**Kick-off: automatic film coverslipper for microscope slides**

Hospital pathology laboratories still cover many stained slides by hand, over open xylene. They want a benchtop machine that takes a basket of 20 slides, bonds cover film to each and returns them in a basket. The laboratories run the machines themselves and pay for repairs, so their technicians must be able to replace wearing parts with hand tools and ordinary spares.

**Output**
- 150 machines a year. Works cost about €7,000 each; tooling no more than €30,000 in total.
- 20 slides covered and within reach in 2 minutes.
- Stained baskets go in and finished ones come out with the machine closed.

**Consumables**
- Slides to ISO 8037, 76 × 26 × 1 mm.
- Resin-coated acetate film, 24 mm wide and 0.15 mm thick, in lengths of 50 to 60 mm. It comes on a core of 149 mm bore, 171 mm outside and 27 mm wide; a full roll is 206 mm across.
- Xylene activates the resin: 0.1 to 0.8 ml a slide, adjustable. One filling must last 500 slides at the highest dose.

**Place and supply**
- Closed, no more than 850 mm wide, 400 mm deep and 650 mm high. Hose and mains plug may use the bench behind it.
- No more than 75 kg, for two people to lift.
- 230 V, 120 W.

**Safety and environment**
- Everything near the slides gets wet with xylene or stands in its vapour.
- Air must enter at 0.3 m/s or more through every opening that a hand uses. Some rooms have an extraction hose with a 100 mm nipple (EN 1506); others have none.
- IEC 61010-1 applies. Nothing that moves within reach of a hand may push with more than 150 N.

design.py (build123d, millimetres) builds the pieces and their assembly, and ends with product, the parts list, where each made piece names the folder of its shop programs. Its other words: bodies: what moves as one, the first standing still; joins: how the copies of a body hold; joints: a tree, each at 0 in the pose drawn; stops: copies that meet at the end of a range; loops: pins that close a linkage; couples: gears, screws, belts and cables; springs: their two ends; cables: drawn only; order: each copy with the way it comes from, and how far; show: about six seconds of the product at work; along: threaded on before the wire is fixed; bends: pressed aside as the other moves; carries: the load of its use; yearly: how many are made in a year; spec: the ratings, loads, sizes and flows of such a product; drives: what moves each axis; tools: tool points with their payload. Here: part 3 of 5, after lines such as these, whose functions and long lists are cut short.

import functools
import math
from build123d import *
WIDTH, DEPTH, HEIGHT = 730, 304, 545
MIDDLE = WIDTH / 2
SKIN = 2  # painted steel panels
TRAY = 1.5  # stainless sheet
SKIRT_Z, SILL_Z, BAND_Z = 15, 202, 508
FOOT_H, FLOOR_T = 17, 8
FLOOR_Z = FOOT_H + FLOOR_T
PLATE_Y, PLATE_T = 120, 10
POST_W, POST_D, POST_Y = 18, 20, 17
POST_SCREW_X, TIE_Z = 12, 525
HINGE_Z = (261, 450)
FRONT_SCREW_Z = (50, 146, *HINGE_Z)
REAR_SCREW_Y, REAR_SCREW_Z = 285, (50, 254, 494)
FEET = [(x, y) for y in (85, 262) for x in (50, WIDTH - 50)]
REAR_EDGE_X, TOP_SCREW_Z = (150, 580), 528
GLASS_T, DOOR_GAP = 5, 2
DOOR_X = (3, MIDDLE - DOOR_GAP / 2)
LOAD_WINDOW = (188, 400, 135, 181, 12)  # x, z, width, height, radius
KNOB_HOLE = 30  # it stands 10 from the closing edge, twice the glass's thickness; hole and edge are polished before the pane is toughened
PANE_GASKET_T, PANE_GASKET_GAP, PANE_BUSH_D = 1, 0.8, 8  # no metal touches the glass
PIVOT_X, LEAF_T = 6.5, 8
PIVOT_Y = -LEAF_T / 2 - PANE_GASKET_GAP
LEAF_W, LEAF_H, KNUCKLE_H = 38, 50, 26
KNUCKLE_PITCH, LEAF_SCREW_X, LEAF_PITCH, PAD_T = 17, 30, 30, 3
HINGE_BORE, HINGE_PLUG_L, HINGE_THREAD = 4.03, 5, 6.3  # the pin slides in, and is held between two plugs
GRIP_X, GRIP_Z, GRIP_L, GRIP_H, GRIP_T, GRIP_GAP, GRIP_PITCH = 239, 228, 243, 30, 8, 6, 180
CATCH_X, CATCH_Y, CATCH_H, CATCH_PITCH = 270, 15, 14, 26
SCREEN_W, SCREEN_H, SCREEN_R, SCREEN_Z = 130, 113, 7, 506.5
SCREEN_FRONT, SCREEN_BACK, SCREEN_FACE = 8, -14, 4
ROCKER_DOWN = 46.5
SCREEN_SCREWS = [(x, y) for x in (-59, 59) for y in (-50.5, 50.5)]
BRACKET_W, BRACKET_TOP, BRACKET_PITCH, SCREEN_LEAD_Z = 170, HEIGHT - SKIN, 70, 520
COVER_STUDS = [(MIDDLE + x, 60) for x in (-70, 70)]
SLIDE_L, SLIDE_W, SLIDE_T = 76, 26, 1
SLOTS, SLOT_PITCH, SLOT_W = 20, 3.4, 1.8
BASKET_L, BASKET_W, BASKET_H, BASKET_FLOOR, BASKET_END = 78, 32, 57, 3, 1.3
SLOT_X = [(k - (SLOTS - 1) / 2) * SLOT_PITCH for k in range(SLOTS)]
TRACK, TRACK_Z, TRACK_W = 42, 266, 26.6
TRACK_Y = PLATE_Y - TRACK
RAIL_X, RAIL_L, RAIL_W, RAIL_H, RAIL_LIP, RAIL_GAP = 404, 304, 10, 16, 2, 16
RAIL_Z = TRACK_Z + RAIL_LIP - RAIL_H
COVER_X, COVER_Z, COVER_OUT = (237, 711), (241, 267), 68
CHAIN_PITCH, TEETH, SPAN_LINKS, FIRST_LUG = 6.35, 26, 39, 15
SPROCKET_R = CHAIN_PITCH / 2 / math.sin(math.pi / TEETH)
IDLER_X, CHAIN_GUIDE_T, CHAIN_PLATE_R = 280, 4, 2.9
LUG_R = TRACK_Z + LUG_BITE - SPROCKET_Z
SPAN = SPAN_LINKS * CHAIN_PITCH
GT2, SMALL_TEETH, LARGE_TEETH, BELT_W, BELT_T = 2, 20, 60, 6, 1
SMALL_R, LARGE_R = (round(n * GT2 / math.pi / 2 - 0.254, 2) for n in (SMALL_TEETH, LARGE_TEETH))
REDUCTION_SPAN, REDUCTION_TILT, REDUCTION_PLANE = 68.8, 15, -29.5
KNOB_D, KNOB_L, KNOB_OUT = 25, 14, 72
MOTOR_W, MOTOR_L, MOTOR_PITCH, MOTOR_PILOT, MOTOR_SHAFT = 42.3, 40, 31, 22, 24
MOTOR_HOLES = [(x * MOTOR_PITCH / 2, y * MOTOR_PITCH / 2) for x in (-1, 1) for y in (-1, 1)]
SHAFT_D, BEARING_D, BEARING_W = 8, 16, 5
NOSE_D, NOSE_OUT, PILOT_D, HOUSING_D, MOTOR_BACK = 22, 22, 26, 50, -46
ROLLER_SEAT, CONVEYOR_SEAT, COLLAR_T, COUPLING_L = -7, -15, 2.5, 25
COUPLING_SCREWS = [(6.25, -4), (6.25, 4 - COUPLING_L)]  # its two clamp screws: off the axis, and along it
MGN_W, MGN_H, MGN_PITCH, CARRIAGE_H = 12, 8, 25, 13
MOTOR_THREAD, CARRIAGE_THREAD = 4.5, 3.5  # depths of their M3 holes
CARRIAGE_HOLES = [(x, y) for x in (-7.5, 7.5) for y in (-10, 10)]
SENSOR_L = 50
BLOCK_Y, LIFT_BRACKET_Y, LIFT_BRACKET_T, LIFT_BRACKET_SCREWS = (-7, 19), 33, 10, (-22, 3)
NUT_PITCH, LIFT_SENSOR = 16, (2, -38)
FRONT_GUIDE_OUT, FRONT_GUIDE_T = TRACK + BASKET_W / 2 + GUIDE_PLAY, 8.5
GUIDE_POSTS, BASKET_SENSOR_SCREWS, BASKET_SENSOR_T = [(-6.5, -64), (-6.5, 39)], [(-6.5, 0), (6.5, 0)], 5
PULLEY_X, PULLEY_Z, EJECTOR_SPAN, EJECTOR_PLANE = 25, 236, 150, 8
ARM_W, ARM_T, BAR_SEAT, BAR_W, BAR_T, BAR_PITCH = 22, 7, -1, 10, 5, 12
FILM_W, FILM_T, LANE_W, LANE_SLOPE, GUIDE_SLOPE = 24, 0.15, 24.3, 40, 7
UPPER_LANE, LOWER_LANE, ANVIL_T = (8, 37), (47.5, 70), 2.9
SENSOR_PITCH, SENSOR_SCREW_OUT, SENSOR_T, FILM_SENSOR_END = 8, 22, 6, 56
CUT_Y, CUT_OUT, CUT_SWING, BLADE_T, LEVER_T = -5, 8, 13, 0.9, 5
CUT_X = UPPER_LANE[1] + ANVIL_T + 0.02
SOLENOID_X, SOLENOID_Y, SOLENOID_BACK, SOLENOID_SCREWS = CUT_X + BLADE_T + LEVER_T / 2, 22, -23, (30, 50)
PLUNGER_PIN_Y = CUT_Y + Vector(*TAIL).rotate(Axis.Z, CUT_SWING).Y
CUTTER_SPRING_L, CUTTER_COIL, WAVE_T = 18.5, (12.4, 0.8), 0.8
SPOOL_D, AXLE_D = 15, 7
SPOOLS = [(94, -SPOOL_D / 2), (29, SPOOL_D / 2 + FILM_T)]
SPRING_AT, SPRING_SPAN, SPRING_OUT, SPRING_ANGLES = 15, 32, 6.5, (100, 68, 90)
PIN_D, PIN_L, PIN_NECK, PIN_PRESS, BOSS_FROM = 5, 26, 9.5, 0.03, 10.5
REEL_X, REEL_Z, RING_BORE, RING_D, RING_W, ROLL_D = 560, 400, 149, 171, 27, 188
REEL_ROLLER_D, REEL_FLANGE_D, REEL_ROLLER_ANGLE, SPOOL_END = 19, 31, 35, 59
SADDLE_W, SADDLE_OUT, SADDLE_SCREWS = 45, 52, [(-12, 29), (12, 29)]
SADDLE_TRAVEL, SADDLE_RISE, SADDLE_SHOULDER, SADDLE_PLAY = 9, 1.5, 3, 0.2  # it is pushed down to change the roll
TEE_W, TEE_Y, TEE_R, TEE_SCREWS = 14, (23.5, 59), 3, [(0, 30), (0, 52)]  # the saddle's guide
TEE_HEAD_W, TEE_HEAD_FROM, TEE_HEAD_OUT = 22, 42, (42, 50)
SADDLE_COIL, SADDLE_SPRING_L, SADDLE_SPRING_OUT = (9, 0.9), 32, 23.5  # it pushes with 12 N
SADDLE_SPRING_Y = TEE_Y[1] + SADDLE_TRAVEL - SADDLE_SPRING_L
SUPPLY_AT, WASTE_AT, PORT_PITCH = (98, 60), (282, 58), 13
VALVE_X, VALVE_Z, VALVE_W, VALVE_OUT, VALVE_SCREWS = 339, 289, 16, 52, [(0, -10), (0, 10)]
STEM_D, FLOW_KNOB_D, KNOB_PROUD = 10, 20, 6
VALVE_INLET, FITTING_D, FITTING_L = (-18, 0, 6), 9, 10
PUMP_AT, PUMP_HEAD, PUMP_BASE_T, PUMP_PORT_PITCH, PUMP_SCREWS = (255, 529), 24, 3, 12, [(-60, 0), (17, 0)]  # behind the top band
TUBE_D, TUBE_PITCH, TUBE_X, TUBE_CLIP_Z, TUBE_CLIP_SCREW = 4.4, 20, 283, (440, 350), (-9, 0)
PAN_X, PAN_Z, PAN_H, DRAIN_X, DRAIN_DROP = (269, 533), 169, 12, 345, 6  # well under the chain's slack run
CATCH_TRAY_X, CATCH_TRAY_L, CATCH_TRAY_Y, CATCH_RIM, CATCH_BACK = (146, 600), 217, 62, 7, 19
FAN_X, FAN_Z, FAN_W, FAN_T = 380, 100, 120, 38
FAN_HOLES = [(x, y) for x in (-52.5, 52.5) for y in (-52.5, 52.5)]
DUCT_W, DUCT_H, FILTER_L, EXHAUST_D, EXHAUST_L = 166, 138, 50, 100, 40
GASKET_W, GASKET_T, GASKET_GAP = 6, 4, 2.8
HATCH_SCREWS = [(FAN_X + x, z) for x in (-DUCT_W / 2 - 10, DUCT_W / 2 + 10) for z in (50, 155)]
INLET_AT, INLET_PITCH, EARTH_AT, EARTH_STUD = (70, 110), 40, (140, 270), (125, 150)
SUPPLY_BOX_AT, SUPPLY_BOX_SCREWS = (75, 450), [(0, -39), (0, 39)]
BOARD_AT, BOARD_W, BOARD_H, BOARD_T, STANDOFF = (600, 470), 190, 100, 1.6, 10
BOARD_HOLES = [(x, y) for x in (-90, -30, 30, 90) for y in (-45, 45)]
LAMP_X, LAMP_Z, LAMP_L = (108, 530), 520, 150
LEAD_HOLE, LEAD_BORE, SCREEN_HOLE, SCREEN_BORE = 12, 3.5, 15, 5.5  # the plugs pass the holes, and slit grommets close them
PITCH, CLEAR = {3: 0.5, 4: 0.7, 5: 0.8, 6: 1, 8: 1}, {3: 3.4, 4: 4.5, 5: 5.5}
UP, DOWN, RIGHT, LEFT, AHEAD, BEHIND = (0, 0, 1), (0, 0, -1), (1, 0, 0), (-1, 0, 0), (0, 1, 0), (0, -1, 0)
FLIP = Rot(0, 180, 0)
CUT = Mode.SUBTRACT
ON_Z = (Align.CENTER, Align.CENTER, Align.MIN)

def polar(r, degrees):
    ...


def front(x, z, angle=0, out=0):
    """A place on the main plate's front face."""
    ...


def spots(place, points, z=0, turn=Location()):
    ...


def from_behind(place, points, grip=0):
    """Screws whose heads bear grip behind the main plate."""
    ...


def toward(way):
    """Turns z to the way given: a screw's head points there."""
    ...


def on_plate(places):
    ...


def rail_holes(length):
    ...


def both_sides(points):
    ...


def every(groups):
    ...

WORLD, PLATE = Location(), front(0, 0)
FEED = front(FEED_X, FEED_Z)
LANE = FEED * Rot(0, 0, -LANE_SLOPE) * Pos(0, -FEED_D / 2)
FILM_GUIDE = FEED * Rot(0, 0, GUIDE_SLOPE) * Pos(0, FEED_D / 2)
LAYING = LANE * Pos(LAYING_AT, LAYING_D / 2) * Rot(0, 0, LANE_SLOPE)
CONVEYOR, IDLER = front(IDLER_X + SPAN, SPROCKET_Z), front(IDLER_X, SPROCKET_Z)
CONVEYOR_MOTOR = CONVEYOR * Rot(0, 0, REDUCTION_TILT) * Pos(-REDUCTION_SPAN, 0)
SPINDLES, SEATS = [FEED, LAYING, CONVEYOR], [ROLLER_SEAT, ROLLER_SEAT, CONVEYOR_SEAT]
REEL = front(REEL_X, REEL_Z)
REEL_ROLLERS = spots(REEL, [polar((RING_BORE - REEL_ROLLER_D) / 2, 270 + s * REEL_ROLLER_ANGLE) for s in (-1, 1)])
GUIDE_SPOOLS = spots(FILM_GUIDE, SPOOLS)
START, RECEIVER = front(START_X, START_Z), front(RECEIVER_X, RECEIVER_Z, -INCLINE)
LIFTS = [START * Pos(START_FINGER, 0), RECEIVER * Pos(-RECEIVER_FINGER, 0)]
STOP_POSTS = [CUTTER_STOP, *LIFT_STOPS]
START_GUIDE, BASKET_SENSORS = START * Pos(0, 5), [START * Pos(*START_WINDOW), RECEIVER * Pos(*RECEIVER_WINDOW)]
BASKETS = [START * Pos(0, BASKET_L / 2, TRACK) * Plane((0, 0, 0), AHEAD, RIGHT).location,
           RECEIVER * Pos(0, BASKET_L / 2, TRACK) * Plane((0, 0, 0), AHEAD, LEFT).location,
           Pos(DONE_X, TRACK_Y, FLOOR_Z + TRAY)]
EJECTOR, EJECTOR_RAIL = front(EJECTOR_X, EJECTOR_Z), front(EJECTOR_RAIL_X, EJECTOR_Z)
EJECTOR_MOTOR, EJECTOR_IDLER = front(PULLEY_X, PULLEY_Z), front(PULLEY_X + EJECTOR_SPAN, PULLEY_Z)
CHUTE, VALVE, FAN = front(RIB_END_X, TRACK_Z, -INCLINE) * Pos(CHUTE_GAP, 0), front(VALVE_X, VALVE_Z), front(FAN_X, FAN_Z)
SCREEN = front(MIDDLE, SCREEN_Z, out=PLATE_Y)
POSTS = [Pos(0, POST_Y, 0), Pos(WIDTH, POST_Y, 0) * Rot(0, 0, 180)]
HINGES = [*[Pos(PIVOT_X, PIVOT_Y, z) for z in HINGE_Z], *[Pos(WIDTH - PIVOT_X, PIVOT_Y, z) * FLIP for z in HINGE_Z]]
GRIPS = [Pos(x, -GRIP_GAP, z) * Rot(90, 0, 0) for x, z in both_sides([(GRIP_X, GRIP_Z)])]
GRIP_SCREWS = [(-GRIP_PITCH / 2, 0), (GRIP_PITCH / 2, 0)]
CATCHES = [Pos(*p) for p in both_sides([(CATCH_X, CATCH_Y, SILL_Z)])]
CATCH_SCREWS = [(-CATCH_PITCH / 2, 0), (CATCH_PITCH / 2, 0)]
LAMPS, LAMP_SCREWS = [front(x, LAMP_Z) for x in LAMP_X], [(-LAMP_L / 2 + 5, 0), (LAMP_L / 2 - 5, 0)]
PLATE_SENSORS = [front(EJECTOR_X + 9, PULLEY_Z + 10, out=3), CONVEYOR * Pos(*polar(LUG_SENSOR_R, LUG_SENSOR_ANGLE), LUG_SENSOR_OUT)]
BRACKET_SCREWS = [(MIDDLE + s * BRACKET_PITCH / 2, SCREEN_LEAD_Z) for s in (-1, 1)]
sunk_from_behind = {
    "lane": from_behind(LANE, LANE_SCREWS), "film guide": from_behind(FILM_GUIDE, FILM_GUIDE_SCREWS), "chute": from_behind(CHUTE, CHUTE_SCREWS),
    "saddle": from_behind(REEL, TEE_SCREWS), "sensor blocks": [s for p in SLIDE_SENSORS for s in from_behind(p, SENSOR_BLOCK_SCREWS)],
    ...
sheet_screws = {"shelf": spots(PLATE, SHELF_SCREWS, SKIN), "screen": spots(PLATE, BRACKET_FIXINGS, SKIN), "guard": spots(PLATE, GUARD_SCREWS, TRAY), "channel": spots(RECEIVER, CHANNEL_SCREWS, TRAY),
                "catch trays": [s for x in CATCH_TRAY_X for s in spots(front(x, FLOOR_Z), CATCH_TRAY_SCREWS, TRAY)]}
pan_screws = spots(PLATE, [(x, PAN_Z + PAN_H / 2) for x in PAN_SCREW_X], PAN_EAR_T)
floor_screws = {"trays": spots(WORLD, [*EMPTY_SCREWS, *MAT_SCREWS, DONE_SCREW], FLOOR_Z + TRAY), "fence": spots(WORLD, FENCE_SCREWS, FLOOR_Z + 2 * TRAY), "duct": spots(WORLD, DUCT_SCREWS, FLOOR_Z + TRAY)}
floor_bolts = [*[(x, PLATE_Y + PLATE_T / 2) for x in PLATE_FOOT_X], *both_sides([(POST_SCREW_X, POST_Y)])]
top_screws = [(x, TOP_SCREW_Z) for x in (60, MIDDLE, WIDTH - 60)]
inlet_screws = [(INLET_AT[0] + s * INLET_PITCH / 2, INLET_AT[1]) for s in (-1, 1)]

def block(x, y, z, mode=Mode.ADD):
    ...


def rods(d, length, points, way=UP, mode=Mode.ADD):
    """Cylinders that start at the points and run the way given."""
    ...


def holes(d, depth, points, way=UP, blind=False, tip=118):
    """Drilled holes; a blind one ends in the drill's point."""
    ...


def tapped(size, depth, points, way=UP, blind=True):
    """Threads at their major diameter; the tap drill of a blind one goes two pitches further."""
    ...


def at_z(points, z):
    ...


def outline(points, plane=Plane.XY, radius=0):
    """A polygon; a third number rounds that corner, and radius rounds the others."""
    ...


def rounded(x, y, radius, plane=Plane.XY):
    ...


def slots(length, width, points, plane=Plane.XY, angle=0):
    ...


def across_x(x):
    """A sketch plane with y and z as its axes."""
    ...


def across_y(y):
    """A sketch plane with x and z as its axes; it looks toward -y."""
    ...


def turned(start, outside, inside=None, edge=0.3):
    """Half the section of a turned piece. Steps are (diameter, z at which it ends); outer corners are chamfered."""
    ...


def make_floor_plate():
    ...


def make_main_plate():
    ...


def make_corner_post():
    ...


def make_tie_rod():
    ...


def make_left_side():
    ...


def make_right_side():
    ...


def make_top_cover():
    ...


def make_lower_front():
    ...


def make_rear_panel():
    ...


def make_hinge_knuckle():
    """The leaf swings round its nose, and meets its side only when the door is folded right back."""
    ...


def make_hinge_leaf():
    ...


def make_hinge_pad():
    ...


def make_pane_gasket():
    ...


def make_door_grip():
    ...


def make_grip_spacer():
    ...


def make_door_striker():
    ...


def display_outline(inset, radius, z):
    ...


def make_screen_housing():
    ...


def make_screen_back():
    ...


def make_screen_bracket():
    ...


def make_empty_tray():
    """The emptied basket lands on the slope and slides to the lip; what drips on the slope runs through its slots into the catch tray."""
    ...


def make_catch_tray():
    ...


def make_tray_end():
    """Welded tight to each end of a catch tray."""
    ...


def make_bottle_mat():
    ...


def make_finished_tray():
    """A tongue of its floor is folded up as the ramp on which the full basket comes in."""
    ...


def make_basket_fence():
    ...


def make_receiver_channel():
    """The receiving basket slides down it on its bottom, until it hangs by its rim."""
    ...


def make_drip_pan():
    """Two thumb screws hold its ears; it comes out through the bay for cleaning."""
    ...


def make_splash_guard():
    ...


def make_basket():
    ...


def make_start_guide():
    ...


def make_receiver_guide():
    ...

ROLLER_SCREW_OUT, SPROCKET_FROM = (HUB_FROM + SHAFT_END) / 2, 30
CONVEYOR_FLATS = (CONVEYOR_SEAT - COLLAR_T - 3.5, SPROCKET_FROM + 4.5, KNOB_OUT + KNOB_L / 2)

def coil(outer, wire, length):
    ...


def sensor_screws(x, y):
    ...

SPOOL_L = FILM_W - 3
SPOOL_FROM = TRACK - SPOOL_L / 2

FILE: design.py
def make_spool_post():
    end = SPOOL_FROM + SPOOL_L + 0.2
    with BuildPart() as part:
        revolve(turned(0, [(10, SPOOL_FROM - 0.1), (AXLE_D - 0.08, end)]), Axis.Z)
        tapped(4, 11.5, [(0, 0, 0)])
        tapped(4, 8.5, [(0, 0, end)], DOWN)
    return part.part


RING_FROM = TRACK - RING_W / 2


def make_reel_roller():
    with BuildPart() as part:
        revolve(turned(RING_FROM - 0.5, [(REEL_ROLLER_D, RING_FROM + RING_W + 0.7), (REEL_FLANGE_D, SPOOL_END)], [(AXLE_D, SPOOL_END)]), Axis.Z)
    return part.part


def make_reel_post():
    with BuildPart() as part:
        revolve(turned(0, [(24, RING_FROM - 0.7), (AXLE_D - 0.08, SPOOL_END + 0.2)]), Axis.Z)
        tapped(4, 11.5, [(0, 0, 0)])
        tapped(4, 8.5, [(0, 0, SPOOL_END + 0.2)], DOWN)
    return part.part


def saddle_outline(low, radius):
    with BuildSketch() as sketch:
        Circle(radius)
        with Locations((0, low)):
            Rectangle(SADDLE_W, RING_D, align=(Align.CENTER, Align.MIN), mode=Mode.INTERSECT)
        fillet(sketch.vertices(), 2)
    return sketch.sketch


def make_reel_saddle():
    """Sprung into the roll's core, it draws the core onto both flanged rollers, and its drag keeps the film taut. Pushed down, it lets the core off."""
    top = TEE_Y[1] + SADDLE_TRAVEL

    def way(width, low, high, z):
        return rounded((-width / 2 - SADDLE_PLAY, width / 2 + SADDLE_PLAY), (low - SADDLE_RISE, high), TEE_R + SADDLE_PLAY, Plane.XY.offset(z))

    with BuildPart() as part:
        extrude(saddle_outline(16, RING_BORE / 2 - 0.03), SADDLE_OUT)
        extrude(saddle_outline(16, RING_BORE / 2 + SADDLE_SHOULDER), RING_FROM - 0.5)
        extrude(way(TEE_W, TEE_Y[0], top, 0), SADDLE_OUT, mode=CUT)
        extrude(way(TEE_HEAD_W, TEE_HEAD_FROM, top + 1, TEE_HEAD_OUT[0]), SADDLE_OUT, mode=CUT)
        tapped(4, 9.5, at_z(SADDLE_SCREWS, SADDLE_OUT), DOWN)
    return part.part


def make_saddle_guide():
    (low, top), (under, over), (outer, _) = TEE_Y, TEE_HEAD_OUT, SADDLE_COIL
    half = [(TEE_W / 2, low, TEE_R), (TEE_W / 2, TEE_HEAD_FROM + 2, 6.5), (TEE_HEAD_W / 2, TEE_HEAD_FROM + 7, TEE_R), (TEE_HEAD_W / 2, top, TEE_R)]
    with BuildPart() as part:
        extrude(rounded((-TEE_W / 2, TEE_W / 2), TEE_Y, TEE_R), under + SADDLE_PLAY)
        extrude(outline(half + [(-x, y, r) for x, y, r in half[::-1]], Plane.XY.offset(over)), under + SADDLE_PLAY - over)
        holes(outer + 0.5, top - SADDLE_SPRING_Y - 0.15, [(0, top, SADDLE_SPRING_OUT)], BEHIND, True)  # the spring stands on the rim of the drill's cone
        tapped(4, 11.5, at_z(TEE_SCREWS, 0))
    return part.part


def make_saddle_spring():
    return coil(*SADDLE_COIL, SADDLE_SPRING_L)


def make_reel_plate():
    with BuildPart() as part:
        extrude(saddle_outline(-7, RING_BORE / 2 - 0.5), SKIN)
        holes(CLEAR[4], SKIN, at_z(SADDLE_SCREWS, 0))
    return part.part


# ---------------------------------------------------------------- dosing
def make_flow_knob():
    """It reaches from the needle valve through the hole in the left door."""
    face = PLATE_Y + KNOB_PROUD - VALVE_OUT - 2
    with BuildPart() as part:
        revolve(turned(0, [(STEM_D, face - KNOB_L), (FLOW_KNOB_D, face)], edge=0.5), Axis.Z)
        holes(4.05, 11, [(0, 0, 0)], blind=True)
        tapped(3, 5, [(0, 5, 5)], BEHIND, blind=False)
    return part.part


def make_nozzle():
    with BuildPart() as part:
        revolve(turned(-10.5, [(3, -5), (8, 0), (3.8, 1.5), (5, 4.5)], [(1.5, 4.5)], 0.2), Axis.Z)  # M5 into the valve, sealed with PTFE tape
    return part.part


def make_controller_board():
    with BuildPart() as part:
        extrude(rounded((-BOARD_W / 2, BOARD_W / 2), (-BOARD_H / 2, BOARD_H / 2), 2), BOARD_T)
        holes(3.2, BOARD_T, at_z(BOARD_HOLES, 0))
    return part.part


# ---------------------------------------------------------------- standard parts
def socket(size, top, depth):
    with BuildSketch(Plane.XY.offset(top)) as hexagon:
        RegularPolygon(size / 2, 6, major_radius=False)
    return extrude(hexagon.sketch, -depth, mode=CUT)


def shank(d, length):
    return [(d / 2, 0.12 * d - length), (0.38 * d, -length), (0, -length)]


@functools.cache
def cap_screw(d, length):
    r, key = {3: (2.75, 2.5), 4: (3.5, 3), 5: (4.25, 4)}[d]
    with BuildPart() as part:
        revolve(outline([(0, d), (0.9 * r, d), (r, 0.9 * d), (r, 0), (d / 2, 0), *shank(d, length)], Plane.XZ), Axis.Z)
        socket(key, d, 0.55 * d)
    return part.part


@functools.cache
def button_screw(d, length):
    r, top = 0.95 * d, 0.55 * d
    with BuildPart() as part:
        with BuildSketch(Plane.XZ):
            with BuildLine():
                Polyline((r, 0.15 * top), (r, 0), (d / 2, 0), *shank(d, length), (0, top), (0.45 * r, top))
                RadiusArc((0.45 * r, top), (r, 0.15 * top), 1.2 * r)
            make_face()
        revolve(axis=Axis.Z)
        socket({3: 2, 4: 2.5}[d], top, 0.6 * top)
    return part.part


@functools.cache
def sunk_screw(d, length):
    with BuildPart() as part:
        revolve(outline([(0, 0), (1.12 * d, 0), (d / 2, -0.62 * d), *shank(d, length)], Plane.XZ), Axis.Z)
        socket({3: 2, 4: 2.5}[d], 0, 0.44 * d)
    return part.part


def set_screw(d, length):
    with BuildPart() as part:
        revolve(outline([(0, 0), (d / 2, 0), *shank(d, length)], Plane.XZ), Axis.Z)
        socket(d / 2, 0, d / 2)
    return part.part


@functools.cache
def washer(bore, outer, t):
    with BuildPart() as part:
        revolve(turned(0, [(outer, t)], [(bore, t)], 0), Axis.Z)
    return part.part


@functools.cache
def dowel(d, length):
    with BuildPart() as part:
        revolve(turned(0, [(d, length)], edge=d / 10), Axis.Z)
    return part.part


def make_clinch_stud():
    with BuildPart() as part:
        revolve(outline([(0, 0), (2, 0), *[(r, -z) for r, z in shank(4, 10)]], Plane.XZ), Axis.Z)
    return part.part


@functools.cache
def clinch_nut(d):
    shank_d, body_d, high = {3: (4.2, 6.3, 1.5), 4: (5.4, 7.9, 2)}[d]
    with BuildPart() as part:
        revolve(turned(-0.9, [(shank_d, 0), (body_d, high)], [(d, high)], 0), Axis.Z)
    return part.part


@functools.cache
def e_clip(groove, outer, t):
    with BuildPart() as part:
        revolve(turned(0, [(outer, t)], [(groove, t)], 0), Axis.Z)
        block((0, outer), (-0.42 * groove, 0.42 * groove), (0, t), CUT)
    return part.part


def make_bearing_inner():
    return washer(SHAFT_D, 10.6, BEARING_W)


def make_bearing_outer():
    with BuildPart() as part:
        revolve(turned(0, [(BEARING_D, BEARING_W)], [(13.6, 0.3), (10.7, BEARING_W - 0.3), (13.6, BEARING_W)], 0), Axis.Z)
    return part.part


@functools.cache
def nut(d, flats, high):
    with BuildPart() as part:
        with BuildSketch():
            RegularPolygon(flats / 2, 6, major_radius=False, rotation=30)
            Circle(d / 2, mode=CUT)
        extrude(amount=high)
        corner = 0.6 * flats
        revolve(outline([(0, 0), (flats / 2, 0), (corner, flats / 17), (corner, high - flats / 17), (flats / 2, high), (0, high)], Plane.XZ), Axis.Z, mode=Mode.INTERSECT)
    return part.part


def make_standoff():
    with BuildPart() as part:
        with BuildSketch():
            RegularPolygon(2.75, 6, major_radius=False)
        extrude(amount=-STANDOFF)
        rods(3, 6, [(0, 0, -STANDOFF)], DOWN)
        holes(3, 7, [(0, 0, 0)], DOWN)
    return part.part


def make_foot():
    with BuildPart() as part:
        revolve(outline([(0, -FOOT_H), (17, -FOOT_H, 2), (20, 0), (3, 0), (3, 7.5), (0, 7.5)], Plane.XZ), Axis.Z)
    return part.part


@functools.cache
def grommet(hole, bore, wall):
    with BuildPart() as part:
        revolve(turned(-wall - 1.5, [(hole + 2, -wall), (hole, 0), (hole + 2, 1.5)], [(bore, 1.5)]), Axis.Z)
    return part.part


def make_thumb_screw():
    with BuildPart() as part:
        revolve(outline([(0, 9), (5.5, 9), (6, 8.5), (6, 4), (4, 4), (4, 0), (2, 0), *shank(4, 12)], Plane.XZ), Axis.Z)
    return part.part


# ---------------------------------------------------------------- bought drive parts
def stator(bore, length):
    half, corner = MOTOR_W / 2, 4
    with BuildPart() as part:
        block((-half, half), (-half, half), (-length, 0))
        chamfer(part.edges().filter_by(Axis.Z), corner)
        rods(MOTOR_PILOT, 2, [(0, 0, 0)])
        block((-8, 8), (half, half + 5), (1 - length, 10 - length))  # socket
        holes(26.2, length - 15.8, [(0, 0, 7.9 - length)])
        holes(bore + 0.04, length, [(0, 0, 2)], DOWN)
        holes(3, MOTOR_THREAD, at_z(MOTOR_HOLES, 0), DOWN)
    return part.part


def rotor(d, length, motor_l):
    with BuildPart() as part:
        revolve(turned(3 - motor_l, [(d, 8 - motor_l), (26, -8), (d, length)]), Axis.Z)
        if length == MOTOR_SHAFT:
            block((-3, 3), (d / 2 - 0.5, 3), (4, length), CUT)
    return part.part


def make_lead_nut():
    with BuildPart() as part:
        revolve(turned(-11, [(10.2, 0), (21.8, 3.5)], [(8.1, 3.5)]), Axis.Z)
        holes(3, 3.5, [(0, s * NUT_PITCH / 2, 0) for s in (-1, 1)])
    return part.part


def profile_rail(length):
    places = [(x, 0) for x in rail_holes(length)]
    with BuildPart() as part:
        block((-length / 2, length / 2), (-MGN_W / 2, MGN_W / 2), (0, MGN_H))
        for s in (-1, 1):
            block((-length / 2, length / 2), (s * 5, s * MGN_W), (4.5, 6.5), CUT)
        holes(3.5, MGN_H, at_z(places, 0))
        holes(6, MGN_H, at_z(places, 3.5))
    return part.part


def make_carriage():
    half, play = 17.35, 0.02
    with BuildPart() as part:
        block((-half, half), (-13.5, 13.5), (3, CARRIAGE_H))
        block((-half, half), (-MGN_W / 2 - play, MGN_W / 2 + play), (3, MGN_H + play), CUT)
        for s in (-1, 1):
            block((-half, half), (s * (5 + play), s * 7), (4.5 + play, 6.5 - play))
        holes(3, CARRIAGE_THREAD, at_z(CARRIAGE_HOLES, CARRIAGE_H), DOWN)
    return part.part


def pulley(teeth, radius, outside, start, bore):
    with BuildPart() as part:
        revolve(turned(start, outside, [(bore, outside[-1][1])], 0.2), Axis.Z)
        with PolarLocations(radius - 0.15, teeth):
            Cylinder(0.55, BELT_W + 1, mode=CUT)
    return part.part


SMALL_SCREW, LARGE_SCREW = -7.5, 8.5


def make_motor_pulley():
    with BuildPart() as part:
        add(pulley(SMALL_TEETH, SMALL_R, [(16, -3.5), (2 * SMALL_R, 3.5), (16, 4.5)], -11.5, 5))
        holes(3, 8, [(0, 0, SMALL_SCREW)], AHEAD)
    return part.part


def make_conveyor_pulley():
    with BuildPart() as part:
        add(pulley(LARGE_TEETH, LARGE_R, [(42, -3.5), (2 * LARGE_R, 3.5), (42, 4.5), (20, 12)], -4.5, SHAFT_D))
        holes(3, 10, [(0, 0, LARGE_SCREW)], AHEAD)
    return part.part


def make_idler_pulley():
    with BuildPart() as part:
        revolve(turned(-4.2, [(16, -3.5), (2 * SMALL_R, 3.5), (16, 4.2)], [(8.04, -1), (9.1, 1), (8.04, 4.2)], 0), Axis.Z)
    return part.part


def make_idler_sleeve():
    with BuildPart() as part:
        revolve(turned(-4.5, [(8, -0.95), (9, 0.95), (8, 4.5)], [(5.1, 4.5)], 0), Axis.Z)
    return part.part


def loop(span, r0, r1):
    """The outline round two wheels on the x axis."""
    angle = math.degrees(math.acos((r0 - r1) / span))
    (x0, y0), (x1, y1) = polar(r0, angle), polar(r1, angle)
    with BuildSketch() as sketch:
        with BuildLine():
            ThreePointArc((x0, y0), (-r0, 0), (x0, -y0))
            Line((x0, -y0), (span + x1, -y1))
            ThreePointArc((span + x1, -y1), (span + r1, 0), (span + x1, y1))
            Line((span + x1, y1), (x0, y0))
        make_face()
    return sketch.sketch


def belt(span, r0, r1):
    with BuildPart() as part:
        extrude(loop(span, r0 + BELT_T, r1 + BELT_T), BELT_W / 2, both=True)
        extrude(loop(span, r0, r1), BELT_W / 2, both=True, mode=CUT)
    return part.part


def make_coupling():
    with BuildPart() as part:
        revolve(turned(-COUPLING_L, [(19, -16), (17, -15), (19, -13), (17, -12), (19, -10), (17, -9), (19, 0)], [(5, -12), (SHAFT_D, 0)]), Axis.Z)
        for x, z in COUPLING_SCREWS:  # each hub is slit, and drawn shut by an M2.5 screw
            block((0, 10), (-0.4, 0.4), (z - 4, z + 4), CUT)
            holes(5, 8, [(x, 2, z)], AHEAD)
            rods(2.5, 4, [(x, 2, z)], BEHIND)
            rods(4.5, 2.5, [(x, 2, z)], AHEAD)
            holes(2.3, 1.3, [(x, 4.5, z)], BEHIND)
    return part.part


def sprocket_rim():
    with BuildSketch() as sketch:
        Circle(SPROCKET_R + 1.5)
        with PolarLocations(SPROCKET_R + 0.45, TEETH, start_angle=90):
            Circle(2.15, mode=CUT)
    return sketch.sketch


def make_drive_sprocket():
    hub = SPROCKET_FROM - TRACK
    with BuildPart() as part:
        extrude(sprocket_rim(), 1.4, both=True)
        rods(20, -hub, [(0, 0, hub)])
        holes(SHAFT_D, 20, [(0, 0, hub)])
        holes(3, 10, [(0, 0, CONVEYOR_FLATS[1] - TRACK)], AHEAD)
    return part.part


def make_idler_sprocket():
    with BuildPart() as part:
        extrude(sprocket_rim(), 1.4, both=True)
        rods(26, 8, [(0, 0, -4)])
        revolve(turned(-4, [(12.04, -1), (14.1, 1), (12.04, 4)], edge=0), Axis.Z, mode=CUT)
    return part.part


def make_sprocket_sleeve():
    with BuildPart() as part:
        revolve(turned(-4.5, [(12, -0.95), (14, 0.95), (12, 4.5)], [(SHAFT_D, 4.5)], 0), Axis.Z)
    return part.part


def chain_pin(k):
    """The place of pin k, counted from the top of the idler; its y points out of the loop."""
    side, k = divmod(k, SPAN_LINKS + TEETH // 2)
    wrap = max(k - SPAN_LINKS, 0) * 360 / TEETH
    return Pos(SPAN / 2, 0) * Rot(0, 0, 180 * side) * Pos(min(k, SPAN_LINKS) * CHAIN_PITCH - SPAN / 2, 0) * Rot(0, 0, -wrap) * Pos(0, SPROCKET_R)


LUG_L = 4


def make_chain():
    links = 2 * SPAN_LINKS + TEETH
    pins = [chain_pin(k) for k in range(links)]
    with BuildSketch() as plates:
        add(loop(SPAN, SPROCKET_R + 1.9, SPROCKET_R + 1.9))
        add(loop(SPAN, SPROCKET_R - 1.9, SPROCKET_R - 1.9), mode=CUT)
        with Locations(*pins):
            Circle(CHAIN_PLATE_R)
    with BuildPart() as part:
        for s in (-1, 1):
            extrude(Pos(0, 0, s * 1.7) * plates.sketch, 1.7, dir=(0, 0, s))
        with Locations(*pins):
            Cylinder(1.65, 3.4)
        with Locations(*[p * Pos(0, 2) for p in pins[FIRST_LUG::TEETH]]):
            Box(LUG_L, LUG_R - SPROCKET_R - 2, 6.8, align=(Align.CENTER, Align.MIN, Align.CENTER))
    return part.part


def make_solenoid():
    with BuildPart() as part:
        block((-12, 12), (0, 50), (-13, 13))
        holes(10.1, 42, [(0, 0, 0)], AHEAD)
        holes(3, 5.5, [(0, y - SOLENOID_Y, 13) for y in SOLENOID_SCREWS], DOWN)
    return part.part


PLUNGER_CLIP = SOLENOID_Y - PLUNGER_PIN_Y - CUTTER_SPRING_L - 1


def make_plunger():
    with BuildPart() as part:
        revolve(turned(-5, [(10, PLUNGER_CLIP - 0.05), (8, PLUNGER_CLIP + 1), (10, 65)]), Axis.Z)
        block((-LEVER_T / 2 - 0.2, LEVER_T / 2 + 0.2), (-6, 6), (-5, 8), CUT)
        holes(3, 12, [(-6, 0, 0)], RIGHT)
    return part.part


# ---------------------------------------------------------------- bought sensors and electrics
def make_barrel_sensor():
    with BuildPart() as part:
        revolve(turned(-SENSOR_L, [(6.5, 6 - SENSOR_L), (8, 0)]), Axis.Z)
    return part.part


def optical_sensor(eye, end):
    with BuildPart() as part:
        extrude(rounded((-7.5, 7.5), (17, end), 2, across_y(SENSOR_T)), SENSOR_T)
        holes(CLEAR[3], SENSOR_T, sensor_screws(0, 0), AHEAD)
        holes(3.5, 0.5, [(0, 0, eye)], AHEAD)  # its lens
    return part.part


BASKET_SENSOR_END = 12.5  # where its lead leaves


def make_basket_sensor():
    with BuildPart() as part:
        extrude(rounded((-10.5, BASKET_SENSOR_END), (-7, 7), 2), BASKET_SENSOR_T)
        holes(CLEAR[3], BASKET_SENSOR_T, at_z(BASKET_SENSOR_SCREWS, 0))
    return part.part


def make_door_catch():
    with BuildPart() as part:
        extrude(rounded((-18, 18), (GLASS_T + 1 - CATCH_Y, 7), 2), CATCH_H)
        holes(CLEAR[3], CATCH_H, at_z(CATCH_SCREWS, 0))
    return part.part


def make_display():
    with BuildPart() as part:
        extrude(display_outline(0, 5, 0), -1.9)
        extrude(display_outline(7, 4.5, -1.9), -8)
    return part.part


def make_rocker():
    with BuildPart() as part:
        block((-10.5, 10.5), (-7.5, 7.5), (0, 2))
        block((-9.5, 9.5), (-6.35, 6.35), (-11, 0))
        extrude(outline([(-8.3, 2), (8.3, 2), (8.3, 5.1), (-8.3, 3)], across_y(5)), 10)
        for x in (-3.5, 3.5):
            block((x - 0.4, x + 0.4), (-2.4, 2.4), (-17.1, -11))
    return part.part


def make_lamp():
    with BuildPart() as part:
        block((-LAMP_L / 2, LAMP_L / 2), (-6, 6), (0, 2))
        extrude(rounded((-6, 6), (0, 9), 2, across_x(11 - LAMP_L / 2)), LAMP_L - 22)
        holes(CLEAR[3], 2, at_z(LAMP_SCREWS, 0))
    return part.part


def make_power_supply():
    with BuildPart() as part:
        block((-48.5, 48.5), (-79.5, 79.5), (0, 30))
        block((-48.5, 48.5), (63, 79.5), (6, 30), CUT)
        block((-36, 32), (65, 78), (6, 19))  # terminals
        for k in range(10):
            block((-38, 38), (12 * k - 66, 12 * k - 62), (29, 30), CUT)
        holes(3, 5.5, at_z(SUPPLY_BOX_SCREWS, 0))
    return part.part

def make_mains_inlet():
    with BuildPart() as part:
        extrude(rounded((-25, 25), (-29, 29), 5), 3)
        extrude(rounded((-13.7, 13.7), (-23.7, 23.7), 2.5), -32)
        extrude(outline([(-12, -21), (12, -21), (12, -10), (7, -5), (-7, -5), (-12, -10)], Plane.XY.offset(3), 1), -18, mode=CUT)
        for x, y in ((-7, -15), (0, -11), (7, -15)):
            block((x - 1, x + 1), (y - 2, y + 2), (-15, -2))
        block((-10, 10), (-2, 7), (3, 4))  # fuse drawer
        block((-9, 9), (10, 22), (3, 7))  # switch
        holes(CLEAR[3], 3, [(s * INLET_PITCH / 2, 0, 0) for s in (-1, 1)])
    return part.part


def make_earth_lug():
    with BuildPart() as part:
        extrude(slots(18, 8, [(5, 0)]), 0.8)
        rods(4.5, 9, [(9, 0, 2.4)], RIGHT)
        holes(4.3, 0.8, [(0, 0, 0)])
    return part.part


def make_cable_clip():
    """An open saddle; cables pass along y."""
    with BuildPart() as part:
        block((-9, 9), (-4, 4), (0, 32))
        extrude(rounded((-7, 7), (7, 30), 3, across_y(4)), 8, mode=CUT)
        block((-0.75, 0.75), (-4, 4), (30, 32), CUT)
        holes(3, 6, [(0, 0, 0)])
    return part.part


def make_fan_frame():
    with BuildPart() as part:
        extrude(rounded((-FAN_W / 2, FAN_W / 2), (-FAN_W / 2, FAN_W / 2), 6), FAN_T)
        holes(FAN_W - 4, FAN_T, [(0, 0, 0)])
        with Locations((0, 0, FAN_T - 4)):
            Cylinder(24, 4, align=ON_Z)
            Box(FAN_W - 2, 4, 4, align=ON_Z)
            Box(4, FAN_W - 2, 4, align=ON_Z)
        rods(20, 26, [(0, 0, FAN_T - 4)], DOWN)
        holes(CLEAR[4], FAN_T, at_z(FAN_HOLES, 0))
    return part.part


def make_fan_rotor():
    with BuildPart() as part:
        revolve(turned(4, [(48, FAN_T - 4.1)], [(0, 7.9), (20.06, FAN_T - 4.1)], 0), Axis.Z)
        with Locations(*[Rot(0, 0, k * 360 / 7) * Pos(37, 0, 19) * Rot(55, 0, 0) for k in range(7)]):
            Box(36, 26, 1.5)
    return part.part


def make_duct_gasket():
    x, top, half = (DUCT_W + TRAY) / 2, DUCT_H + TRAY / 2, GASKET_W / 2
    with BuildPart() as part:
        block((-x - half, x + half), (0, GASKET_T), (0, top + half))
        block((half - x, x - half), (0, GASKET_T), (0, top - half), CUT)
    return part.part


def make_carbon_filter():
    with BuildPart() as part:
        extrude(rounded((0.1 - DUCT_W / 2, DUCT_W / 2 - 0.1), (0, DUCT_H - 0.1), 2, across_y(FILTER_L)), FILTER_L)
    return part.part


# ---------------------------------------------------------------- bought fluid parts, glass and film
def make_needle_valve():
    half = VALVE_W / 2
    with BuildPart() as part:
        block((-half, half), (-half, half), (0, VALVE_OUT))
        block((-half, half), (-14, 14), (0, 8))
        rods(FITTING_D, FITTING_L, [VALVE_INLET], RIGHT)
        holes(1.6, 0.8 - VALVE_INLET[0], [VALVE_INLET], RIGHT)
        holes(1.6, TRACK - VALVE_INLET[2] + 1, [(0, 0, TRACK)], DOWN)
        holes(4, VALVE_OUT - TRACK + 4, [(0, 0, VALVE_OUT)], DOWN)  # M4 x 0.5
        holes(1.6, half, [(0, 0, TRACK)], BEHIND)
        holes(5, 5, [(0, -half, TRACK)], AHEAD)
        holes(3, 5.5, at_z(VALVE_SCREWS, 0))
    return part.part


def make_valve_needle():
    with BuildPart() as part:
        seat, end = TRACK - 4, VALVE_OUT + 12
        revolve(outline([(0, seat - 1), (0.3, seat - 1), (1.3, seat + 1.5), (1.3, TRACK + 2), (2, TRACK + 2), (2, end), (0, end)], Plane.XZ), Axis.Z)
        block((-2, 2), (1.5, 2), (VALVE_OUT + 3, VALVE_OUT + 12), CUT)
    return part.part


PUMP_INLETS = [(0, s * PUMP_PORT_PITCH / 2, PUMP_BASE_T + PUMP_HEAD + FITTING_L) for s in (1, -1)]  # suction and relief return
PUMP_OUTLET = (0, -PUMP_HEAD / 2 - FITTING_L, PUMP_BASE_T + PUMP_HEAD / 2)


def make_pump():
    head = (-PUMP_HEAD / 2, PUMP_HEAD / 2)
    with BuildPart() as part:
        extrude(rounded((-66, 22), head, 4), PUMP_BASE_T)
        extrude(rounded(head, head, 1, Plane.XY.offset(PUMP_BASE_T)), PUMP_HEAD)
        rods(21, 40, [(head[0], 0, PUMP_OUTLET[2])], LEFT)
        rods(FITTING_D, FITTING_L, PUMP_INLETS, DOWN)
        rods(FITTING_D, FITTING_L, [PUMP_OUTLET], AHEAD)
        holes(CLEAR[4], PUMP_BASE_T, at_z(PUMP_SCREWS, 0))
    return part.part


def make_tube_clip():
    out = VALVE_INLET[2]
    with BuildPart() as part:
        block((-14, 0), (-4, 4), (0, 2))
        extrude(rounded((-4, 4), (0, out + 4), 1.5, across_y(4)), 8)
        holes(TUBE_D + 0.1, 8, [(0, -4, out)], AHEAD)
        block((-1.5, 1.5), (-4, 4), (out, out + 4), CUT)
        holes(CLEAR[3], 2, at_z([TUBE_CLIP_SCREW], 0))
    return part.part


DRAIN_END = (-14, 0, -DRAIN_DROP)


def make_drain_barb():
    with BuildPart() as part:
        revolve(turned(-DRAIN_DROP - 4, [(8, 0), (5, 4)], [(0, -DRAIN_DROP - 2), (2.6, 4)], 0), Axis.Z)
        rods(4, 11, [DRAIN_END], RIGHT)
        holes(2.4, -DRAIN_END[0], [DRAIN_END], RIGHT)
    return part.part


def bottle(side, corner, shoulder, neck, thread, top, ticks=()):
    with BuildPart() as part:
        for wall, mode in ((0, Mode.ADD), (2.5, CUT)):
            half = side / 2 - wall
            body = rounded((-half, half), (-half, half), corner - wall, Plane.XY.offset(shoulder - wall / 2))
            r = thread / 2 - 3 - wall
            throat = rounded((-r, r), (-r, r), r - 0.5, Plane.XY.offset(neck - wall / 2))
            extrude(body, 1.5 * wall - shoulder, mode=mode)
            loft([body, throat], mode=mode)
            extrude(throat, top - neck + wall / 2, mode=mode)
            if not wall:
                rods(thread, 22, [(0, 0, top)], DOWN)
                rods(thread + 1, 3, [(0, 0, top - 30)])
        for z in ticks:
            block((-3, 8), (-side / 2, 0.2 - side / 2), (z - 0.5, z + 0.5), CUT)
    return part.part


def bottle_cap(thread, d, high, ports):
    """z = 0 is the bottle's lip."""
    with BuildPart() as part:
        revolve(turned(4 - high, [(d, 8 - high), (d - 3, 4)], [(thread, 0), (0, 4)], 0.5), Axis.Z)
        with Locations((0, 0, 7 - high)):
            with PolarLocations(d / 2 - 1.5, 24):
                Cylinder(1.3, high - 4, align=ON_Z)
        rods(8, 4, at_z(ports, 4))
        holes(TUBE_D + 0.1, 8, at_z(ports, 0))
    return part.part


SUPPLY_TOP, WASTE_TOP, SUPPLY_PORTS = 177, 102, [(-PORT_PITCH / 2, 0), (PORT_PITCH / 2, 0)]
SUPPLY_TICKS = range(18, 82, 21)  # one for each 100 ml


def door(hole):
    left, right = DOOR_X
    face, low, high = across_y(GLASS_T), SILL_Z + DOOR_GAP, BAND_Z - DOOR_GAP
    x, z = MIDDLE - SCREEN_W / 2 - DOOR_GAP, SCREEN_Z - SCREEN_H / 2 - DOOR_GAP
    with BuildPart() as part:
        extrude(outline([(left, low), (right, low), (right, z), (x, z, SCREEN_R + DOOR_GAP), (x, high), (left, high)], face, 1), GLASS_T)
        for z in HINGE_Z:
            extrude(rounded((-10, PIVOT_X + 6.5), (z - KNUCKLE_H / 2 - 2, z + KNUCKLE_H / 2 + 2), 3, face), GLASS_T, mode=CUT)
        holes(PANE_BUSH_D + 0.2, GLASS_T, [(LEAF_SCREW_X, 0, z + s * LEAF_PITCH / 2) for z in HINGE_Z for s in (-1, 1)], AHEAD)
        holes(6, GLASS_T, [(GRIP_X + x, 0, GRIP_Z) for x, _ in GRIP_SCREWS], AHEAD)
        if hole:
            x, z, wide, tall, radius = LOAD_WINDOW
            extrude(rounded((x - wide / 2, x + wide / 2), (z - tall / 2, z + tall / 2), radius, face), GLASS_T, mode=CUT)
            holes(KNOB_HOLE, GLASS_T, [(VALVE_X, 0, VALVE_Z)], AHEAD)
        else:
            mirror(about=Plane.YZ.offset(MIDDLE), mode=Mode.REPLACE)
    return part.part


def make_reel_ring():
    """The core on which the film comes wound."""
    with BuildPart() as part:
        revolve(turned(0, [(RING_D, RING_W)], [(RING_BORE, RING_W)], 0.5), Axis.Z)
    return part.part


def make_slide():
    with BuildPart() as part:
        Box(SLIDE_T, SLIDE_W, SLIDE_L, align=ON_Z)
    return part.part


def make_film_web():
    """The film from the roll over the spool and the feed roller to the blade."""
    def flat(place, x, y):
        return Vector(*on_plate([place * Pos(x, y)])[0])

    half = FILM_T / 2
    spool, reel = flat(GUIDE_SPOOLS[0], 0, 0), Vector(REEL_X, REEL_Z)
    near, far, between = SPOOL_D / 2 + half, ROLL_D / 2 + half, reel - spool
    leaves = Vector(*polar(1, math.degrees(math.atan2(between.Y, between.X) + math.acos((near + far) / between.length))))
    with BuildPart() as part:
        with BuildSketch():
            with BuildLine():
                lane = Line(flat(LANE, CUT_X - 0.5, -half), flat(LANE, 0, -half))
                wrap = TangentArc(lane @ 1, flat(FILM_GUIDE, 0, half), tangent=lane % 1)
                guide = Line(wrap @ 1, flat(FILM_GUIDE, SPOOLS[0][0], half))
                over = TangentArc(guide @ 1, spool + leaves * near, tangent=guide % 1)
                Line(over @ 1, reel - leaves * far)
                offset(amount=half)
            make_face()
        extrude(amount=FILM_W, dir=UP)
    return part.part


# ---------------------------------------------------------------- assembly
Y_UP, Y_DOWN = toward(AHEAD), toward(BEHIND)
TRACK_SLIDE_X = IDLER_X + FIRST_LUG * CHAIN_PITCH + LUG_L / 2
ON_EDGE = Plane((0, 0, 0), UP, RIGHT).location
SPRING_TURN = Pos(PIN_D / 2, 0, SPRING_OUT) * toward(RIGHT)
BLADE_PIVOT = LANE * Pos(UPPER_LANE[1] + ANVIL_T, CUT_Y, CUT_OUT) * toward(RIGHT)
REAR_FACE = Pos(0, DEPTH - SKIN, 0) * Rot(90, 0, 0)  # x, z on the rear panel
EARTH_LUGS = [Pos(*EARTH_AT, FLOOR_Z) * Rot(0, 0, -90), REAR_FACE * Pos(*EARTH_STUD, SKIN) * Rot(0, 0, 180)]  # on seats masked from the coating
BAR = EJECTOR * Pos(0, BAR_SEAT, TRACK) * Rot(-90, 0, 0)
CHAIN_GUIDE = Pos(RAIL_X, TRACK_Y, RAIL_Z)
PULLEYS = [EJECTOR_MOTOR * Pos(0, 0, EJECTOR_PLANE), CONVEYOR_MOTOR * Pos(0, 0, REDUCTION_PLANE)]
FLOW_KNOB = VALVE * Pos(0, 0, VALVE_OUT + 2) * Rot(0, 0, 90)
SET_SCREWS = [*[p * Pos(0, SHAFT_D / 2 + 3.5, ROLLER_SCREW_OUT) for p in (FEED, LAYING)], *[CONVEYOR * Pos(0, SHAFT_D / 2 + 3.5, z) for z in CONVEYOR_FLATS],
              *[p * Pos(0, 6, SMALL_SCREW) for p in PULLEYS], FLOW_KNOB * Pos(0, 5.5, 5)]
AXLE_ENDS = [*[p * Pos(0, 0, SPOOL_END + 0.2) for p in REEL_ROLLERS], *[p * Pos(0, 0, SPOOL_FROM + SPOOL_L + 0.2) for p in GUIDE_SPOOLS], IDLER * Pos(0, 0, TRACK + 4.5)]
SWITCH_NUTS = [*[p * Pos(LIFT_SENSOR[0], LIFT_BRACKET_Y, LIFT_SENSOR[1]) * Rot(90, 0, 0) for p in LIFTS],
               *from_behind(PLATE, on_plate(PLATE_SENSORS[:1])), *spots(PLATE, on_plate(PLATE_SENSORS[1:]))]
GUIDE_FACE, SADDLE_SPRING = FRONT_GUIDE_OUT + FRONT_GUIDE_T, REEL * Pos(0, SADDLE_SPRING_Y, SADDLE_SPRING_OUT) * Y_UP
PANES = [h * Pos(LEAF_SCREW_X - PIVOT_X, -PIVOT_Y, 0) * Rot(-90, 0, 0) for h in HINGES]  # on the glass's outer face, with z into it
PANE_HOLES = [(0, s * LEAF_PITCH / 2) for s in (-1, 1)]
SIDE_SCREWS = [(POST_Y, z) for z in FRONT_SCREW_Z] + [(REAR_SCREW_Y, z) for z in REAR_SCREW_Z]

if __name__ == "__main__":
    m4_washer, large_washer, m4_button, m3_short, m3_rail = washer(4.3, 9, 0.8), washer(4.3, 12, 1), button_screw(4, 10), button_screw(3, 6), cap_screw(3, 10)
    basket, slide, knuckle, leaf, pad = make_basket(), make_slide(), make_hinge_knuckle(), make_hinge_leaf(), make_hinge_pad()
    motor, motor_rotor, carriage, switch = stator(5, MOTOR_L), rotor(5, MOTOR_SHAFT, MOTOR_L), make_carriage(), make_barrel_sensor()
    bearings = [p * Pos(0, 0, z) for p, seat in zip(SPINDLES, SEATS) for z in (NOSE_OUT - BEARING_W, seat)]

    def each(piece, places, then=Location()):
        return [place * then * piece for place in places]

    assembly = Compound(children=[
        WORLD * make_floor_plate(),  # Floor plate-1
        *each(make_foot(), spots(WORLD, FEET, FOOT_H)),  # Foot
        PLATE * make_main_plate(),  # Main plate-1
        *each(cap_screw(5, 20), spots(WORLD, floor_bolts, FOOT_H, FLIP)),  # Floor bolt
        *each(sunk_screw(4, 20), [*every(sunk_from_behind), *STOP_POSTS]),  # Plate screw
        *each(m4_button, every(sheet_screws | floor_screws)),  # Sheet screw
        *each(set_screw(3, 4), SET_SCREWS, Y_UP),  # Set screw
        *each(make_corner_post(), POSTS),  # Corner post
        *each(make_tie_rod(), spots(PLATE, both_sides([(POST_SCREW_X, TIE_Z)]))),  # Tie rod
        *each(cap_screw(4, 30), spots(PLATE, both_sides([(POST_SCREW_X, TIE_Z)]), PLATE_Y - POST_Y + POST_D / 2)),  # Tie screw
        WORLD * make_left_side(),  # Left side-1
        Pos(WIDTH - SKIN, 0, 0) * make_right_side(),  # Right side-1
        *each(m4_button, [Pos(x, y, z) * toward(way) for x, way in ((0, LEFT), (WIDTH, RIGHT)) for y, z in SIDE_SCREWS]),  # Side screw
        WORLD * make_top_cover(),  # Top cover-1
        *each(make_clinch_stud(), spots(WORLD, COVER_STUDS, HEIGHT, FLIP)),  # Cover stud
        *each(large_washer, spots(WORLD, COVER_STUDS, BRACKET_TOP - SKIN, FLIP)),  # Stud washer
        *each(nut(4, 7, 3.2), spots(WORLD, COVER_STUDS, BRACKET_TOP - SKIN - 1, FLIP)),  # Stud nut
        WORLD * make_lower_front(),  # Lower front-1
        WORLD * make_rear_panel(),  # Rear panel-1
        *each(clinch_nut(4), [*spots(REAR_FACE, [*HATCH_SCREWS, *top_screws], SKIN), *[Pos(x, REAR_SCREW_Y, z) * toward(way) for x, way in ((2 * SKIN, RIGHT), (WIDTH - 2 * SKIN, LEFT)) for z in REAR_SCREW_Z]]),  # Panel nut
        *each(m4_button, [*spots(REAR_FACE, [*HATCH_SCREWS, *top_screws], -SKIN, FLIP), *spots(REAR_FACE, [(x, FOOT_H + FLOOR_T / 2) for x in REAR_EDGE_X], 0, FLIP)]),  # Rear screw
        # Doors
        WORLD * door(True),  # Left door-1
        WORLD * door(False),  # Right door-1
        *each(knuckle, HINGES),  # Hinge knuckle
        *each(cap_screw(3, 25), [h * Pos(0, POST_Y + POST_D / 2 - PIVOT_Y, s * KNUCKLE_PITCH / 2) for h in HINGES for s in (-1, 1)], Y_UP),  # Knuckle screw
        *each(leaf, HINGES),  # Hinge leaf
        *each(dowel(4, LEAF_H - 2 * HINGE_PLUG_L), HINGES, Pos(0, 0, HINGE_PLUG_L - LEAF_H / 2)),  # Hinge pin
        *each(set_screw(5, HINGE_PLUG_L), [Pos(h.position) * toward(end) * Pos(0, 0, LEAF_H / 2) for h in HINGES for end in (DOWN, UP)]),  # Hinge plug
        *each(make_pane_gasket(), [p * Pos(0, 0, z) for p in PANES for z in (-PANE_GASKET_T, GLASS_T)]),  # Pane gasket
        *each(washer(4.3, PANE_BUSH_D, GLASS_T), [s for p in PANES for s in spots(p, PANE_HOLES)]),  # Pane bush
        *each(pad, PANES, Pos(0, 0, GLASS_T + PANE_GASKET_GAP)),  # Hinge pad
        *each(button_screw(4, 14), [s for p in PANES for s in spots(p, PANE_HOLES, GLASS_T + PANE_GASKET_GAP + PAD_T)]),  # Leaf screw
        *each(make_door_grip(), GRIPS),  # Door grip
        *each(make_grip_spacer(), [s for g in GRIPS for s in spots(g, GRIP_SCREWS, -GRIP_GAP)]),  # Grip spacer
        *each(m4_washer, [s for g in GRIPS for s in spots(g, GRIP_SCREWS, -GRIP_GAP - GLASS_T, FLIP)]),  # Grip washer
        *each(button_screw(4, 16), [s for g in GRIPS for s in spots(g, GRIP_SCREWS, -GRIP_GAP - GLASS_T - 0.8, FLIP)]),  # Grip screw
        *each(make_door_striker(), CATCHES, Pos(0, GLASS_T - CATCH_Y, 8) * Rot(-90, 0, 0)),  # Door striker
        *each(make_door_catch(), CATCHES),  # Door catch
        *each(cap_screw(3, 20), [s for c in CATCHES for s in spots(c, CATCH_SCREWS, CATCH_H)]),  # Catch screw
        *each(clinch_nut(3), [*[s for c in CATCHES for s in spots(c, CATCH_SCREWS, -SKIN, FLIP)], *spots(REAR_FACE, inlet_screws, SKIN)]),  # Small panel nut
        # Touchscreen
        SCREEN * make_screen_housing(),  # Screen housing-1
        SCREEN * Pos(0, 0, SCREEN_FRONT) * make_display(),  # Touchscreen-1
        SCREEN * Pos(0, -ROCKER_DOWN, SCREEN_FRONT) * make_rocker(),  # Standby switch-1
        SCREEN * Pos(0, 0, SCREEN_BACK - SKIN) * make_screen_back(),  # Screen back-1
        *each(sunk_screw(3, 8), spots(SCREEN, SCREEN_SCREWS, SCREEN_BACK - SKIN, FLIP)),  # Screen screw
        *each(clinch_nut(4), spots(PLATE, BRACKET_SCREWS, PLATE_Y + SCREEN_BACK)),  # Screen nut
        Pos(MIDDLE, 0, 0) * make_screen_bracket(),  # Screen bracket-1
        *each(m4_button, spots(PLATE, BRACKET_SCREWS, PLATE_Y + SCREEN_BACK - 2 * SKIN, FLIP)),  # Bracket screw
        front(MIDDLE, SCREEN_LEAD_Z, out=PLATE_Y + SCREEN_BACK) * grommet(SCREEN_HOLE, SCREEN_BORE, 2 * SKIN),  # Screen grommet-1
        front(MIDDLE, SCREEN_LEAD_Z, out=SKIN) * grommet(SCREEN_HOLE, SCREEN_BORE, PLATE_T + SKIN),  # Bracket grommet-1
        # Bay
        *each(make_catch_tray(), [Pos(x, 0, FLOOR_Z) for x in CATCH_TRAY_X]),  # Catch tray
        *each(make_tray_end(), [Pos(x + s * (CATCH_TRAY_L + TRAY) / 2, 0, FLOOR_Z) for x in CATCH_TRAY_X for s in (-1, 1)]),  # Tray end
        Pos(0, 0, FLOOR_Z) * make_empty_tray(),  # Empty tray-1
        Pos(0, 0, FLOOR_Z) * make_bottle_mat(),  # Bottle mat-1
        Pos(0, 0, FLOOR_Z) * make_finished_tray(),  # Finished tray-1
        Pos(0, 0, FLOOR_Z + TRAY) * make_basket_fence(),  # Basket fence-1
        RECEIVER * make_receiver_channel(),  # Receiver channel-1
        front(0, PAN_Z) * make_drip_pan(),  # Drip pan-1
        *each(make_thumb_screw(), pan_screws),  # Thumb screw
        front(0, PAN_Z, out=COVER_OUT) * make_splash_guard(),  # Splash guard-1
        Pos(DRAIN_X, TRACK_Y, PAN_Z) * make_drain_barb(),  # Drain barb-1
        # Baskets and lifts
        *each(basket, BASKETS),  # Basket
        *each(slide, [*[BASKETS[0] * Pos(x - (SLOT_W - SLIDE_T) / 2, 0, BASKET_FLOOR) for x in SLOT_X], *[BASKETS[2] * Pos(x, 0, BASKET_FLOOR) for x in SLOT_X]]),  # Slide
        Pos(TRACK_SLIDE_X, TRACK_Y, TRACK_Z + SLIDE_T / 2) * ON_EDGE * slide,  # Slide-41
        START_GUIDE * make_start_guide(),  # Start guide-1
        RECEIVER * make_receiver_guide(),  # Receiver guide-1
